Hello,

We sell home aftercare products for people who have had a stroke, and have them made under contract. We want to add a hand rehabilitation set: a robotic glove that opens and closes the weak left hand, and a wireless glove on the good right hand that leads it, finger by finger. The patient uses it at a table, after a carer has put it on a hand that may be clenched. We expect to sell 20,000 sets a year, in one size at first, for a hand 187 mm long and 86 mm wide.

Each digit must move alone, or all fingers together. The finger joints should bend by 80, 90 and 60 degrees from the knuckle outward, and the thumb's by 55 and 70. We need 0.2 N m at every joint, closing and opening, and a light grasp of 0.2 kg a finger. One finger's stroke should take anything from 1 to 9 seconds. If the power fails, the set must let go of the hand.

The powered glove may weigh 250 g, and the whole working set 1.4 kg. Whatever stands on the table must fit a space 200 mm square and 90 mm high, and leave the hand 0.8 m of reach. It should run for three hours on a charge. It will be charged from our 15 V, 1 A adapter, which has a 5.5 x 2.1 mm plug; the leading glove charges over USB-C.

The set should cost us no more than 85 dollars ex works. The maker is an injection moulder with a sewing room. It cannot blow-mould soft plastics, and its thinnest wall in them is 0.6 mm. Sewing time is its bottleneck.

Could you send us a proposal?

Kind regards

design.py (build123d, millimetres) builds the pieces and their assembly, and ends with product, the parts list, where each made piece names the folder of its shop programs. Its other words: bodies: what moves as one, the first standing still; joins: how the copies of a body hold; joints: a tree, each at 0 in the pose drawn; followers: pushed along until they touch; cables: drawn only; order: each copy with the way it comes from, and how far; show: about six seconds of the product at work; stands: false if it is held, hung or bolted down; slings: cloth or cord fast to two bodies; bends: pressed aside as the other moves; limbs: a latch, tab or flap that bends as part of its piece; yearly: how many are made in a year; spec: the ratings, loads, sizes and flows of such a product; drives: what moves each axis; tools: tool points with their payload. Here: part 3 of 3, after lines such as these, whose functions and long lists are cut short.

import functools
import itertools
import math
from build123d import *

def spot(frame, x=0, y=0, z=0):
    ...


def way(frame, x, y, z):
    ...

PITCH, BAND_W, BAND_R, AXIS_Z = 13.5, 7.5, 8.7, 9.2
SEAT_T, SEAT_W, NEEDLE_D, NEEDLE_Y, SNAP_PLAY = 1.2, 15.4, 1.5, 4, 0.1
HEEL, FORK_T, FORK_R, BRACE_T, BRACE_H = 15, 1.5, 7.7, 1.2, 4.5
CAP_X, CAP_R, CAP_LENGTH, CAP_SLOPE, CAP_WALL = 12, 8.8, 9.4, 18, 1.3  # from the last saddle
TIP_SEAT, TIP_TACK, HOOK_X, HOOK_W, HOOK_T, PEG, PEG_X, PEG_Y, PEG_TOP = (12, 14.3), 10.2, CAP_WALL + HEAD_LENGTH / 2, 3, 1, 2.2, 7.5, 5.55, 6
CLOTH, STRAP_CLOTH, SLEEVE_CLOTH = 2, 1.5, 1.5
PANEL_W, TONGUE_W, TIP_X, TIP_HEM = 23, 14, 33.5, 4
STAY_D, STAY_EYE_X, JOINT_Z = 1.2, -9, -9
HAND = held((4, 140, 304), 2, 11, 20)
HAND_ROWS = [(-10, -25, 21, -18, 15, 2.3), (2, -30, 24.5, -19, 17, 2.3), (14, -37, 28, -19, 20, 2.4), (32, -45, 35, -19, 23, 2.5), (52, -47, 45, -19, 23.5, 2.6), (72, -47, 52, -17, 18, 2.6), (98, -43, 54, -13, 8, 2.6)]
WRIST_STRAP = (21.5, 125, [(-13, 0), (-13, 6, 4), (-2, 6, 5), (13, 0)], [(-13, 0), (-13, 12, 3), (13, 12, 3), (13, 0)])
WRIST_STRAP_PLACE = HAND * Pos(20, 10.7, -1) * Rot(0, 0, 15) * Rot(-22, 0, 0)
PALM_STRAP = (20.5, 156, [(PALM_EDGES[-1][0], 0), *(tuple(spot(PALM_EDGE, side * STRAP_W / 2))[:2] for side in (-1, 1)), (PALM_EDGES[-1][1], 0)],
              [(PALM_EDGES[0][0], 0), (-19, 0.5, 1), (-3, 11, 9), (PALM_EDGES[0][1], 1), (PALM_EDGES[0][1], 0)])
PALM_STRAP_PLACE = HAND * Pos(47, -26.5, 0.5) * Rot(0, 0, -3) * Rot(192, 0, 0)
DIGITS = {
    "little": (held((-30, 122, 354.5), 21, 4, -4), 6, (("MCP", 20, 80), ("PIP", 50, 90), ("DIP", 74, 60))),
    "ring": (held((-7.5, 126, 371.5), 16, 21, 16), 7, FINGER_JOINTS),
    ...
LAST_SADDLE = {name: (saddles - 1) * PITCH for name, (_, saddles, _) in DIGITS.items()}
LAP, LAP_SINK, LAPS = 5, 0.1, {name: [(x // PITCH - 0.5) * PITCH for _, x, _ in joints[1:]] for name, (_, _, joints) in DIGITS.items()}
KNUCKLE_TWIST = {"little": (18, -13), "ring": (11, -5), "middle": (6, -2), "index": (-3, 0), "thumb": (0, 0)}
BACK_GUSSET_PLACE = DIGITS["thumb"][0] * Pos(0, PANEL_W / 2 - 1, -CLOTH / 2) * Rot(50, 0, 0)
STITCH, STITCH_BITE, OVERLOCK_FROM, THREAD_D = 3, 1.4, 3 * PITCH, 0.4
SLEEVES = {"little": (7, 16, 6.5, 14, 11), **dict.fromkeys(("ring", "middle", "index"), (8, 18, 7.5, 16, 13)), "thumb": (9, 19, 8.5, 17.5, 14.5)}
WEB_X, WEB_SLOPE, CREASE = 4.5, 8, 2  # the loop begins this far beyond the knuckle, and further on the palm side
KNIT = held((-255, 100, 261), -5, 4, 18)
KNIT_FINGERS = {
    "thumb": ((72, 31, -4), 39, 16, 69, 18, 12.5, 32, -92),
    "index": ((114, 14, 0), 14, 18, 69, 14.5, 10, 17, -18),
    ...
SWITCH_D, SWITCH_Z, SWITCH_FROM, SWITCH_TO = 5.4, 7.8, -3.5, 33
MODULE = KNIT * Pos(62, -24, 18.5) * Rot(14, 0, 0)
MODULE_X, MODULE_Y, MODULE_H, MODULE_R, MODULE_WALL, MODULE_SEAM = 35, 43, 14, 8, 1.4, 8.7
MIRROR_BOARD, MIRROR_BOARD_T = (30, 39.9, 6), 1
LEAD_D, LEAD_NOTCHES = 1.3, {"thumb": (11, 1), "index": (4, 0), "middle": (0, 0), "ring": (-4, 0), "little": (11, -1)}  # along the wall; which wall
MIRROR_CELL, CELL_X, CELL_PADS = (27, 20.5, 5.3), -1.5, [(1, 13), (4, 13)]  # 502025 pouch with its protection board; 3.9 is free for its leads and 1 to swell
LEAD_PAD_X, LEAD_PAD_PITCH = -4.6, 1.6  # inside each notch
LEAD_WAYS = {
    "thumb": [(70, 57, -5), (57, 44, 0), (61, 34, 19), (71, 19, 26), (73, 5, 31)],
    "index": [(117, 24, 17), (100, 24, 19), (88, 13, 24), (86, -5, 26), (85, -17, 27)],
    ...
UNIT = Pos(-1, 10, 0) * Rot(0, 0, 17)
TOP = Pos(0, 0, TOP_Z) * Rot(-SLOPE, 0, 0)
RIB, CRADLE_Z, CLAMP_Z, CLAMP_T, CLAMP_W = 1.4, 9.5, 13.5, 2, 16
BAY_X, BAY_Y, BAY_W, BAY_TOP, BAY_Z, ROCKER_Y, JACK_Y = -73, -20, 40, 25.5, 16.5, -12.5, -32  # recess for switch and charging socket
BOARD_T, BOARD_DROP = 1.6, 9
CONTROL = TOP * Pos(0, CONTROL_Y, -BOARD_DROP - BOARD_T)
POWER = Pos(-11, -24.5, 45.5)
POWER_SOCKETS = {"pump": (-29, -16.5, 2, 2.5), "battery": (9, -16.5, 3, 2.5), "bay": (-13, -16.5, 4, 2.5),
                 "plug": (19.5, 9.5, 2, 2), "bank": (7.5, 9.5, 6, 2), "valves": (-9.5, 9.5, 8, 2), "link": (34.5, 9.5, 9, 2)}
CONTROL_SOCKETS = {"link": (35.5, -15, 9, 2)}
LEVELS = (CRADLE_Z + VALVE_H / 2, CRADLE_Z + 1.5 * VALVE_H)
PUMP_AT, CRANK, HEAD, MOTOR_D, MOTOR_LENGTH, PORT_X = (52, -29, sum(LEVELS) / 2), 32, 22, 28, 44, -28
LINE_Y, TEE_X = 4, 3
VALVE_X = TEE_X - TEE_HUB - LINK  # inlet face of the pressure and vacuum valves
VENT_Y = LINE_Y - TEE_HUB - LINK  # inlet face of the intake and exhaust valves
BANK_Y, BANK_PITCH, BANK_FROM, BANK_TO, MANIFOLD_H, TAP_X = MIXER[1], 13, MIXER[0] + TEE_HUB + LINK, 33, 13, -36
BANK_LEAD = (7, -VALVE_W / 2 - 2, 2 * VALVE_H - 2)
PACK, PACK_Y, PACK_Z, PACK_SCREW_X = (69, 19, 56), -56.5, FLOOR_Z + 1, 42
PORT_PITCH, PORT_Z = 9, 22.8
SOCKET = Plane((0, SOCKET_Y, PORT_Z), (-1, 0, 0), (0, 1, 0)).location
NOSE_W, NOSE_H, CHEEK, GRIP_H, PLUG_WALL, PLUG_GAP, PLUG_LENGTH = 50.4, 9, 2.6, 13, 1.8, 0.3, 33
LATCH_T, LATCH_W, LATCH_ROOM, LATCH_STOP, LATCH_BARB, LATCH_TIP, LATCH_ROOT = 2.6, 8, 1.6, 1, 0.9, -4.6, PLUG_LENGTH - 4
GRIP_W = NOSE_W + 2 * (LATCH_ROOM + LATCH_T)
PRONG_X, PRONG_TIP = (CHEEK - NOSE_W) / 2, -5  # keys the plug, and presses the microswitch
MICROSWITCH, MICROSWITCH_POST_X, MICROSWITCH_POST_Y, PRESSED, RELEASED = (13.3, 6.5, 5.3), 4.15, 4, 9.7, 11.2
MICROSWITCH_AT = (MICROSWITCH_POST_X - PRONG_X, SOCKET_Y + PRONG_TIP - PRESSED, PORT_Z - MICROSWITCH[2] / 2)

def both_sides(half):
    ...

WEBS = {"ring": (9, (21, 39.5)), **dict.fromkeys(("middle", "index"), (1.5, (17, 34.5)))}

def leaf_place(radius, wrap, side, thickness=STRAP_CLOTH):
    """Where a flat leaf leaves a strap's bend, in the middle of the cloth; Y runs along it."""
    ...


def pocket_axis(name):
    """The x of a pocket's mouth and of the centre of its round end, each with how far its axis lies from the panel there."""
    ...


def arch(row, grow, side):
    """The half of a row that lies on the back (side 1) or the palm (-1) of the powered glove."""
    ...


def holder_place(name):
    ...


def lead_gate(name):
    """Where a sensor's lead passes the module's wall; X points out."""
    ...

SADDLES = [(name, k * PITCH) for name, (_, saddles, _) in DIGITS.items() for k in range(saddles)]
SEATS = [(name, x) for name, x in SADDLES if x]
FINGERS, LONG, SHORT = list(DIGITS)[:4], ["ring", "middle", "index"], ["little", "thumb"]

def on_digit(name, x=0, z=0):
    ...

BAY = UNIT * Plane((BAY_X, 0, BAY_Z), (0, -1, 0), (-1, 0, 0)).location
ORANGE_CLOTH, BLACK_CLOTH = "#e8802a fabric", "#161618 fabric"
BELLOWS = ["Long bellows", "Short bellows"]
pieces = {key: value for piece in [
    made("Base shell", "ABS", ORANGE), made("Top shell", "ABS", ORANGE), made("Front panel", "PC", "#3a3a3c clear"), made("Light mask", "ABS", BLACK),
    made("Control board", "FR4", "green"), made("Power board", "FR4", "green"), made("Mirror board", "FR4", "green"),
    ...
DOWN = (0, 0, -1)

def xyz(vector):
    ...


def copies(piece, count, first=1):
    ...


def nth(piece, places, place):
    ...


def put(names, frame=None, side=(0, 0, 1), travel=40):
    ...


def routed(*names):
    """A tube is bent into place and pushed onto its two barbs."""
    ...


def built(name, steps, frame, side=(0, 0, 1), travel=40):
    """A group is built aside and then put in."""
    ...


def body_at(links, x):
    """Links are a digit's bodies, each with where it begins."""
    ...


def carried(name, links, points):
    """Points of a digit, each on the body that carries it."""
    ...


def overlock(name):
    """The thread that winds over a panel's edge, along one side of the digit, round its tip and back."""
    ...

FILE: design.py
def stay(name):
    """One side of a stay, from its knot in the root seat to the tip seat; and where the seats before the loop are tied to it."""
    ((start, high), (end, low)), (loop_r, _, pocket_r, *_), (knuckle, *others) = pocket_axis(name), SLEEVES[name], [x for _, x, _ in DIGITS[name][2]]
    proud, tack = SLEEVE_CLOTH + STAY_D / 2, LAST_SADDLE[name] + CAP_X + TIP_TACK
    root, first = Vector(STAY_EYE_X + 2, NEEDLE_Y + 1, -2 * CLOTH - STAY_D / 2), Vector(knuckle + WEB_X + 2, loop_r + proud, JOINT_Z)
    ties = [tuple(root + (first - root) * (x - root.X) / (first.X - root.X)) for digit, x in SEATS if digit == name and x < knuckle]
    half = [(STAY_EYE_X, NEEDLE_Y, SEAT_T + STAY_D), (STAY_EYE_X, NEEDLE_Y, -CLOTH), tuple(root), *ties]
    half += [(x, first.Y, JOINT_Z) for x in (first.X, (first.X + start) / 2, start - CREASE - 1)]
    for x in sorted({max(joint + side * CREASE, others[0] + CREASE) for joint in others for side in (-1, 1)}):
        below = max(-CLOTH - JOINT_Z - high - (low - high) * (x - start) / (end - start), 0)
        half.append((x, math.sqrt((pocket_r + proud) ** 2 - below ** 2), JOINT_Z))
    return half + [(tack - 1, pocket_r + proud, -CLOTH - STAY_D), (tack, pocket_r, -CLOTH / 2)], ties


# Digits: the bellows bends at each joint, and the panel folds with it
bodies, joints, joins, slings, bends, drives, tools, sewing, actuators, seams = {"pump unit and gloves": ["Base shell-1"]}, [], [], [], [], [], [], [], [], []
STILL = next(iter(bodies))
FIRST_PANELS = {"little": "Little knuckle panel-1", "ring": "Ring knuckle panel-1", "middle": "Knuckle panel-1", "index": "Knuckle panel-2", "thumb": "Thumb root panel-1"}
# All folds of a digit share its stroke: a fist opens them from 2.7 to 4.9 (little finger 5.3). The stay is 18 from the bellows' axis at every joint, and 17 at a straight knuckle.
# A digit's joints share one air space and are listed singly, from the tip to the knuckle
RATED, PEAK, STROKE_SECONDS = 0.2, 0.24, 1
for number, (name, (frame, _, digit_joints)) in enumerate(DIGITS.items(), 1):
    inlet, ring, stopper, hose, tip = f"Inlet end-{number}", f"Neck ring-{number}", f"Head stopper-{number}", f"{name.title()} tube-1", LAST_SADDLE[name] + CAP_X
    loop, sleeve = (nth(piece, LONG, name) if name in LONG else f"{name.title()} {piece.split()[1]}-1" for piece in ("Finger loop", "Tip pocket"))
    cloths = [FIRST_PANELS[name], *([f"Middle panel-{number}", f"Tip panel-{number}"] if name in FINGERS else ["Thumb tip panel-1"])]
    actuator = nth("Long bellows", LONG, name) if name in LONG else nth("Short bellows", SHORT, name)
    straddles = {**{x: nth("Saddle", SADDLES, (name, x)) for digit, x in SADDLES if digit == name}, tip: f"Tip cap-{number}"}
    seats = {0: f"Root seat-{number}", **{x: nth("Saddle seat", SEATS, (name, x)) for digit, x in SEATS if digit == name}, tip: f"Tip seat-{number}"}
    links, (twist, slant) = [(-HEEL, STILL)], KNUCKLE_TWIST[name]
    for (joint, x, reach), cloth in zip(digit_joints, cloths):
        body = links[-1][1]
        moved = f"{name} {'distal' if cloth == cloths[-1] else 'proximal' if body == STILL else 'middle'} phalanx"
        bodies[moved] = [cloth]
        links.append((x, moved))
        joints.insert(0, {"name": f"{name} {joint}", "type": "hinge", "on": body, "moves": moved, "at": xyz(spot(frame, x, 0, JOINT_Z)), "axis": xyz(way(frame * Rot(twist, 0, slant), 0, 1, 0)),
                       "range": [0, reach], "flexes": actuator})
        by = [straddles[max(at for at in straddles if at < x)], actuator] if body == STILL else [actuator, straddles[min(at for at in straddles if at > x)]]
        drives.append({"joint": f"{name} {joint}", "by": by, "rated": RATED, "peak": PEAK, "speed": reach / STROKE_SECONDS, **({"with": f"{name} PIP"} if joint == "DIP" else {})})
        slings.append([cloth, body, moved])
    bodies[links[1][1]] += [loop, actuator]
    bodies[moved] += [sleeve, stopper]  # the stopper is pressed into the bellows' head, and rides shut in the cap
    if name in FINGERS:
        slings.append([sleeve, body, moved])
    for x in straddles:
        bodies[body_at(links, x)] += [seats[x], straddles[x]]
        joins += [[seats[x], cloths[sum(lap < x for lap in LAPS[name])], "sew"], [straddles[x], seats[x], "snap"]]
    bends += [[actuator, copy] for copy in (stopper, *(part[x] for x in straddles if x > links[2][0] for part in (seats, straddles)))]  # past the next joint they bend the bellows with them
    joins += [[*pair, "sew"] for pair in (*zip(cloths, cloths[1:]), *((loop, cloth) for cloth in cloths[:2]), *((sleeve, cloth) for cloth in cloths[1:]))]
    joins += [[cloths[0], on, "sew"] for on in (["Glove back-1"] if name in FINGERS else ["Back gusset-1", "Palm gusset-1"])]
    joins += [[inlet, actuator, "press"], [ring, actuator, "crimp"], [hose, inlet, "press"], [hose, "Hose plug-1", "press"]]
    tools.append({"on": sleeve, "at": xyz(spot(frame, LAST_SADDLE[name] + TIP_X - PANEL_W / 2, 0, JOINT_Z)), "payload_kg": 0.2})  # a light grasp
    cord, ties = stay(name)
    cords = [both_sides(cord), *(both_sides([tie, (tie[0], NEEDLE_Y + 1, -CLOTH - STAY_D / 2), (tie[0], NEEDLE_Y - 1, -CLOTH / 2)]) for tie in ties)]
    seams += [{"d": STAY_D, "finish": ORANGE_CLOTH, "through": carried(name, links, points)} for points in cords]
    seams.append({"d": THREAD_D, "finish": "#6a3416 fabric", "through": carried(name, links, overlock(name))})
    # The seats are tacked on while the panel lies flat; loop, pocket and stay follow. The bellows is tested for leaks on its inlet end before it is laid on the seats
    sewing += built(f"{name} finger", [*(put(cloth, frame, travel=10) for cloth in cloths), put(list(seats.values()), frame, travel=10), put([loop, sleeve], frame, DOWN, 10)], frame, travel=25)
    actuators += built(f"{name} bellows", [put(actuator), put(stopper, frame, (1, 0, 0), 10), *(put(copy, frame, (-1, 0, 0), 10) for copy in (ring, inlet))], frame, travel=20)
    actuators.append(put(list(straddles.values()), frame, travel=20))

# The plug pulls out once both latches are squeezed, and the microswitch's plunger follows it
OUT, LATCH_SWING = xyz(way(UNIT * SOCKET, 0, 0, 1)), 2.5
bodies |= {"hose plug": ["Hose plug-1", "Plug cover-1", *copies("O-ring", 5), *copies("Board screw", 2, 11)], "plunger": ["Microswitch plunger-1"]}
joints += [{"name": "unplug", "type": "slide", "on": STILL, "moves": "hose plug", "at": xyz(spot(UNIT * SOCKET)), "axis": OUT, "range": [-PLUG_GAP, 40], "comes_out": True,
            "after": {"left latch": LATCH_SWING, "right latch": LATCH_SWING}, "holds_by": ["Hose plug-1", "Hose socket-1"]},
           {"name": "plunger", "type": "slide", "on": STILL, "moves": "plunger", "at": xyz(spot(UNIT * SOCKET, PRONG_X, 0, PRONG_TIP)), "axis": OUT, "range": [-0.6, RELEASED - PRESSED]}]
slings += [[f"{name.title()} tube-1", STILL, "hose plug"] for name in DIGITS]

PORT_TUBES, SWITCHES = [f"{name.title()} port tube-1" for name in DIGITS], ["Thumb switch-1", *copies("Tilt switch", 4)]
TUBE_ENDS = {"Pump tube-1": ("Pump-1", "Tee-1"), "Pump tube-2": ("Pump-1", "Tee-2"), "Link tube-1": ("Line valve-1", "Tee-1"), "Link tube-2": ("Line valve-2", "Tee-2"),
             "Link tube-3": ("Vent valve-1", "Tee-1"), "Link tube-4": ("Vent valve-2", "Tee-2"), "Link tube-5": ("Valve bank-1", "Tee-3"), "Vacuum tube-1": ("Line valve-1", "Tee-3"),
             "Pressure tube-1": ("Line valve-2", "Tee-3"), "Sensor tube-1": ("Valve bank-1", "Pressure sensor-1"), **{name: ("Valve bank-1", "Hose socket-1") for name in PORT_TUBES}}
joins += [[name, end, "press"] for name, ends in TUBE_ENDS.items() for end in ends]
joins += [["Front panel-1", "Light mask-1", "glue"], ["Light mask-1", "Top shell-1", "glue"], ["Pressure sensor-1", "Power board-1", "solder"], ["Pump sleeve-1", "Pump-1", "press"],
          ["Microswitch-1", "Base shell-1", "glue"], ["Rocker switch-1", "Base shell-1", "snap"],
          *([*pair, "glue"] for pair in zip(copies("Foam pad", 8), copies("Valve clamp", 4) + ["Battery clamp-1"] * 2 + ["Base shell-1"] * 2)),
          *([foot, "Base shell-1", "glue"] for foot in copies("Foot", 4)),
          ["Back cuff-1", "Glove back-1", "sew"], ["Palm cuff-1", "Back cuff-1", "sew"], ["Cuff binding-1", "Back cuff-1", "sew"], ["Cuff binding-1", "Palm cuff-1", "sew"],
          ["Wrist strap-1", "Palm cuff-1", "sew"], ["Palm strap-1", "Glove back-1", "sew"], ["Back gusset-1", "Glove back-1", "sew"], ["Palm gusset-1", "Palm cuff-1", "sew"],
          ["Root seat-1", "Glove back-1", "sew"],  # the tacks of each finger's root seat go on through the back; this one also lies on it
          *([holder, "Knitted glove-1", "sew"] for holder in copies("Sensor holder", 5)), *([*pair, "glue"] for pair in zip(SWITCHES, copies("Sensor holder", 5))),
          ["Module case-1", "Knitted glove-1", "glue"], ["Mirror cell-1", "Module case-1", "glue"], ["Module face-1", "Module lid-1", "glue"]]

order = [
    put("Base shell-1"),
    put(["Rocker switch-1", "Charging socket-1"], BAY), {"put": ["Socket nut-1"], "path": [xyz(way(UNIT, 12, 0, 0)), [0, 0, 40]]}, put(["Microswitch-1", "Microswitch plunger-1"], UNIT),
    # Valves and tees are pushed together on the bench, and the bent tubes go on before anything is clamped
    *(step for k in (1, 2) for step in built(f"valve set {k}", [put(f"Tee-{k}"), *(put(copy, UNIT, (-1, 0, 0), 9) for copy in (f"Link tube-{k}", f"Line valve-{k}")),
                                                                *(put(copy, UNIT, (0, -1, 0), 9) for copy in (f"Link tube-{k + 2}", f"Vent valve-{k}"))], UNIT)),
    *built("bank", [put("Valve bank-1"), *(put(copy, UNIT, (-1, 0, 0), 9) for copy in ("Link tube-5", "Tee-3"))], UNIT),
    put(copies("Foam pad", 2, 7), UNIT), *built("pump", [put("Pump-1"), put("Pump sleeve-1", UNIT, (0, 1, 0), 45)], UNIT), put(["Battery pack-1", "Hose socket-1"], UNIT),
    *(routed(name) for name in TUBE_ENDS if not name.startswith(("Link", "Sensor"))),
    *(step for k in range(1, 5) for step in built(f"valve clamp {k}", [put(f"Valve clamp-{k}"), put(f"Foam pad-{k}", UNIT, DOWN)], UNIT)),
    *built("battery clamp", [put("Battery clamp-1"), put(copies("Foam pad", 2, 5), UNIT, DOWN, 60)], UNIT, travel=60), put("Pump clamp-1", UNIT), put(copies("Clamp screw", 8), UNIT, travel=60),
    *built("power board", [put("Power board-1"), put("Pressure sensor-1", UNIT)], UNIT), put(copies("Board screw", 4, 5), UNIT), routed("Sensor tube-1"),
    *built("top", [put("Top shell-1"), *built("keys", [put("Light mask-1"), put(copies("Light pipe", 5), UNIT * TOP, travel=10), put("Control board-1", UNIT * TOP, DOWN), put(copies("Board screw", 4), UNIT * TOP, DOWN)], UNIT * TOP),
                   put("Front panel-1", UNIT * TOP)], UNIT, travel=60),
    put(copies("Shell screw", 4), UNIT, DOWN, 70), put(copies("Foot", 4), UNIT, DOWN, 10),
    *built("plug", [put("Hose plug-1"), put(copies("O-ring", 5), UNIT * SOCKET, DOWN, 10)], UNIT * SOCKET, travel=20),
    *built("powered glove", [put("Glove back-1"), put("Back cuff-1", HAND, travel=20), put("Palm cuff-1", HAND, DOWN, 20), put("Cuff binding-1", HAND, (-1, 0, 0), 10),
                             put("Wrist strap-1", WRIST_STRAP_PLACE, (0, 1, 0)), put("Palm strap-1", HAND, DOWN), put("Back gusset-1", BACK_GUSSET_PLACE, (0, -1, 0), 10),
                             put("Palm gusset-1", HAND, DOWN), *sewing, *actuators], UNIT),
    # The hose goes onto the open plug, and its cover is screwed on, before that is plugged in
    routed(*(f"{name.title()} tube-1" for name in DIGITS)),
    *(put(part, UNIT * SOCKET, (0, 1, 0), 15) for part in ("Plug cover-1", copies("Board screw", 2, 11))),
    *built("mirror glove", [
        put("Knitted glove-1"),
        *(step for k, name in enumerate(KNIT_FINGERS) for step in (put(f"Sensor holder-{k + 1}", holder_place(name), travel=20), put(SWITCHES[k], holder_place(name), (-1, 0, 0), SWITCH_TO + 1))),
        *built("module", [put("Module case-1"), *(put(part, MODULE, travel=20) for part in ("Mirror cell-1", "Mirror board-1", "Module lid-1", copies("Board screw", 2, 9), "Module face-1"))], MODULE, travel=20)], UNIT),
]


def socket_pin(board, sockets, name, pin):
    x, y, ways, pitch = sockets[name]
    return board * Pos(x + (pin - (ways + 1) / 2) * pitch, y, 0)


def cable(d, colour, *points):
    return {"d": d, "finish": f"{colour} plastic", "through": [[STILL, xyz(point)] for point in points]}


def harness(name, d, colours, tails, route, flat):
    """A lead in the unit. Each core leaves its terminal by its tail; they run side by side along flat, and drop into their socket on the power board from above."""
    cores = []
    for k, (colour, tail) in enumerate(zip(colours, tails)):
        aside, pin = Vector(flat) * 1.1 * d * (k - (len(tails) - 1) / 2), socket_pin(POWER * Pos(0, 0, BOARD_T), POWER_SOCKETS, name, k + 1)
        cores.append(cable(d, colour, *(spot(UNIT, *point) for point in (*tail, *(Vector(point) + aside for point in route), spot(pin, z=7), spot(pin)))))
    return cores


def sensor_lead(name, side):
    """One core of a twin lead; the two lie side by side on the glove."""
    holder, gate = holder_place(name), MODULE * lead_gate(name)
    apart = side * (LEAD_D / 2 + 0.05)
    centre = [spot(holder, SWITCH_FROM, 0, SWITCH_Z), *(spot(KNIT, *point) for point in LEAD_WAYS[name]), spot(gate, 4, 0, LEAD_D / 2)]
    beside = [here + way(KNIT, 0, 0, 1).cross(before - after).normalized() * apart for before, here, after in zip(centre, centre[1:], centre[2:])]
    return cable(LEAD_D, "black", spot(holder, SWITCH_FROM, apart, SWITCH_Z), *beside, *(spot(gate, x, apart, LEAD_D / 2 - 0.1) for x in (3, -1)), spot(gate, LEAD_PAD_X, side * LEAD_PAD_PITCH / 2, 0.3))


def stitching(points):
    return {"d": THREAD_D, "finish": "#3a3a3e fabric", "through": [[STILL, xyz(point)] for point in points]}


def tab_stitching(place, strap, side, points):
    """The row that holds the hook patch under a strap's tab."""
    return stitching(spot(place * leaf_place(*strap[:2], side), x, y, -side * STRAP_CLOTH / 2) for x, y in points)


def over_edge(x, name):
    """From under the power board round its front edge, and up to a socket of the front row."""
    socket_x = POWER.position.X + POWER_SOCKETS[name][0]
    return [(x, -0.3, 45), (x, -2.8, 48.8), ((2 * x + socket_x) / 3, -6.6, 50.4), ((x + 2 * socket_x) / 3, -8.3, 54.2), (socket_x, -11.6, 57.4)]


# Only the link goes to the top; its loop behind the pump's motor lets the top be lifted 70
MOTOR_END = PUMP_AT[1] + CRANK / 2 + MOTOR_LENGTH + 5
PAIR, RIBBON = ("red", "black"), ("red", "black", "yellow", "green", "blue", "white", "orange", "grey", "brown")
cables = [
    *harness("battery", 1.3, ("red", "yellow", "black"), [[(26 + 2.5 * k, PACK_Y + PACK[1] / 2, 53), (24 + 2.5 * k, -43 + k, 55.5)] for k in range(3)], [(16, -39, 61), (3, -39, 62)], (0, 1, 0)),
    *harness("bay", 1.3, ("red", "black", "yellow", "yellow"),
             [[(BAY_X + 13, JACK_Y + dy, BAY_Z), (-54, JACK_Y + dy, 18)] for dy in (-1.5, 1.5)] + [[(BAY_X + 17, ROCKER_Y + dy, BAY_Z), (-51.5, ROCKER_Y + dy - 3, 18)] for dy in (-3.5, 3.5)],
             [(-52, -30, 26), (-58, -32, 35), (-62.5, -32, 44), (-60, -32, 55), (-48, -33, 62), (-28, -38, 62)], (0, 1, 0)),
    *harness("pump", 1.3, PAIR, [[(PUMP_AT[0] + dx, MOTOR_END, PUMP_AT[2]), (PUMP_AT[0] + dx + 1, MOTOR_END + 5, 29.5)] for dx in (10, -10)],
             [(64, 36, 37), (66, 18, 40), (65, -8, 45), (58, -29, 51), (40, -31, 54), (0, -30, 57), (-27, -30, 58), (-37, -36, 60)], (0, 0, 1)),
    *harness("valves", 1, [colour for own in RIBBON[2:6] for colour in ("red", own)],
             [[(VALVE_X - 2.5, LINE_Y - 8, z + dz), (VALVE_X - 2.5 + dz / 3, -9, z + dz + 1)] for z in LEVELS for dz in (-2, 2)] + [[(TEE_X - 8, VENT_Y - 2.5, z + dz), (-10, VENT_Y - 1 + dz / 3, z + dz + 1)] for z in LEVELS for dz in (-2, 2)],
             [(-15.5, -9.5, 38), (-15.5, -3.5, 41.3), *over_edge(-15.5, "valves")], (1, 0, 0)),
    *harness("bank", 1, RIBBON, [[(BANK_LEAD[0] + 1.2 * (k - 2.5), BANK_Y + BANK_LEAD[1] - dy, CRADLE_Z + BANK_LEAD[2]) for dy in (2, 6)] for k in range(6)], [(0, 3.5, 40), *over_edge(-3, "bank")], (1, 0, 0)),
    *harness("plug", 1, ("white", "black"), [[(MICROSWITCH_AT[0] + x, MICROSWITCH_AT[1] - 3, PORT_Z), (MICROSWITCH_AT[0] + x + 2, 47, 24)] for x in (0, MICROSWITCH_POST_X)],
             [(36, 39, 31), (36, 26, 37), (33, 14, 37.5), (16, 6, 39), *over_edge(8.5, "plug")], (1, 0, 0)),
    *harness("link", 1, RIBBON, [[spot(socket_pin(CONTROL, CONTROL_SOCKETS, "link", pin), z=z) for z in (0, -6)] for pin in range(1, 10)],
             [(41, 1.5, 42.4), (46, -8, 44.5), (50, -22, 44), (50, -38, 44.5), (48, -45, 51), (44, -38, 58), (32, -27, 61), (24.5, -19.5, 59)], (1, 0, 0)),
    *(sensor_lead(name, side) for name in KNIT_FINGERS for side in (-1, 1)),
    *(cable(0.8, colour, *(spot(MODULE, *point) for point in ((CELL_X + MIRROR_CELL[0] / 2, 5, z), (14.3, 8, z), (12, 12, z), (x + 2.5, y, z), (x, y, MODULE_SEAM - MIRROR_BOARD_T))))
      for (x, y), z, colour in zip(CELL_PADS, (3, 4.5), PAIR)),
]
seams += [
    *(stitching(spot(HAND, *(arch(row, CLOTH, 1) @ (k / 12))) for k in range(13)) for row in HAND_ROWS[2:4]),
    # Where each web between the fingers meets the back
    *(stitching(spot(on_digit(name, start + 1.5), 0, y) for y in (BAND_R, reach - 1)) for name, (start, (reach, _)) in WEBS.items()),
    tab_stitching(PALM_STRAP_PLACE, PALM_STRAP, -1, [(-14, 1.5), (-9, 4.7), (-3, 6.8), (3, 5), (9, 1.2)]),
    tab_stitching(WRIST_STRAP_PLACE, WRIST_STRAP, 1, [(-11.5, 0), (-11, 3), (-8, 4.5), (-3, 4.3), (8, 0.3)]),
]


def curl(**shares):
    """Each named digit closed by that share of its range."""
    return {f"{name} {joint}": round(reach * share) for name, share in shares.items() for joint, _, reach in DIGITS[name][2]}


OPEN = dict.fromkeys(DIGITS, 0)
PUMP_PORTS = [xyz(spot(UNIT, PUMP_AT[0] + PORT_X, PUMP_AT[1] + CRANK / 2, z)) for z in LEVELS]

product = {
    "name": "Pneumatic hand rehabilitation glove set",
    "yearly": 20000,
    "pieces": pieces,
    "bodies": bodies,
    "joins": joins,
    "joints": joints,
    "slings": slings,
    "bends": bends,
    "followers": [{"joint": "plunger", "between": ["Microswitch plunger-1", "Hose plug-1"], "toward": 1}],
    "limbs": [{"name": f"{hand} latch", "of": "Hose plug-1", "box": [[low, -LATCH_W, LATCH_TIP - 1], [low + LATCH_T + 1.6, LATCH_W, LATCH_ROOT - 1]], "at": xyz(spot(UNIT * SOCKET, side * (GRIP_W - LATCH_T) / 2, 0, LATCH_ROOT - 1)),
               "axis": xyz(way(UNIT * SOCKET, 0, side, 0)), "range": [0, LATCH_SWING]} for hand, side, low in (("left", -1, -GRIP_W / 2 - 1.2), ("right", 1, GRIP_W / 2 - LATCH_T - 0.4))],
    "drives": drives,
    "tools": tools,
    # Supply rails and what hangs on them
    #   11.1 V, 3 A fuse: battery pack (plus, thermistor, minus) to the power board, then by the bay lead out and back through the rocker, which cuts pump and valves.
    #     Pump, 0.7 A running and 2 A starting, throttled for a single finger: transistor with flyback diode, pump pair. Nine valves, 0.09 A each to shut, then held at
    #     half voltage, 0.25 W: a transistor and diode each; eight cores to the vacuum, pressure, intake and exhaust valves, and six to the bank. Without current all valves vent.
    #     A watchdog on the power board turns all ten outputs off 0.2 s after the controller's last beat, as when it hangs or the link comes off.
    #   15 V, 1 A (the charger bears 28 V): charging socket, by the bay lead to a switching charger that gives the pack 1 A up to 12.6 V, between 0 and 45 C only.
    #   3.3 V, 0.2 A: step-down converter on the power board. It feeds the pressure sensor, the valve driver and the watchdog, and over the nine-core link the control board:
    #     controller with radio, display, finger lamps and touch keys, among them the pause key. It pauses above 50 C. The plug's microswitch has its own pair to the power board.
    #   3.7 V, 0.05 A: mirror cell, whose thermistor works on its own protection board, charged by USB-C;
    #     five twin leads bring the tilt switches to the inputs of the mirror board's radio controller, which also reads the accelerometer.
    "cables": cables + seams,
    "order": order,
    "show": [
        {"move": curl(**dict.fromkeys(FINGERS, 0.85)), "seconds": 1.1}, {"move": curl(**OPEN), "seconds": 1.1},
        *({"move": curl(**{name: 0.5}), "seconds": 0.55} for name in FINGERS), {"move": curl(**OPEN), "seconds": 0.6},
        {"move": curl(thumb=0.8), "seconds": 0.85}, {"move": curl(**OPEN), "seconds": 0.85},
    ],
    "stands": False,
    "spec": {
        "grams": 1240, "volts": 11.1, "watts": 9, "run_hours": 3,
        "loads": [{"in": f"{name}-1", "bar": 1.5} for name in BELLOWS] + [{"on": "Hose plug-1", "newtons": 24, "way": OUT}],
        "flows": [{"of": "air", "bar": 1.5, "in": PUMP_PORTS[1], "out": xyz(spot(frame, LAST_SADDLE[name], 0, AXIS_Z)), "bore": 1.2} for name, (frame, _, _) in DIGITS.items()],
    },
}
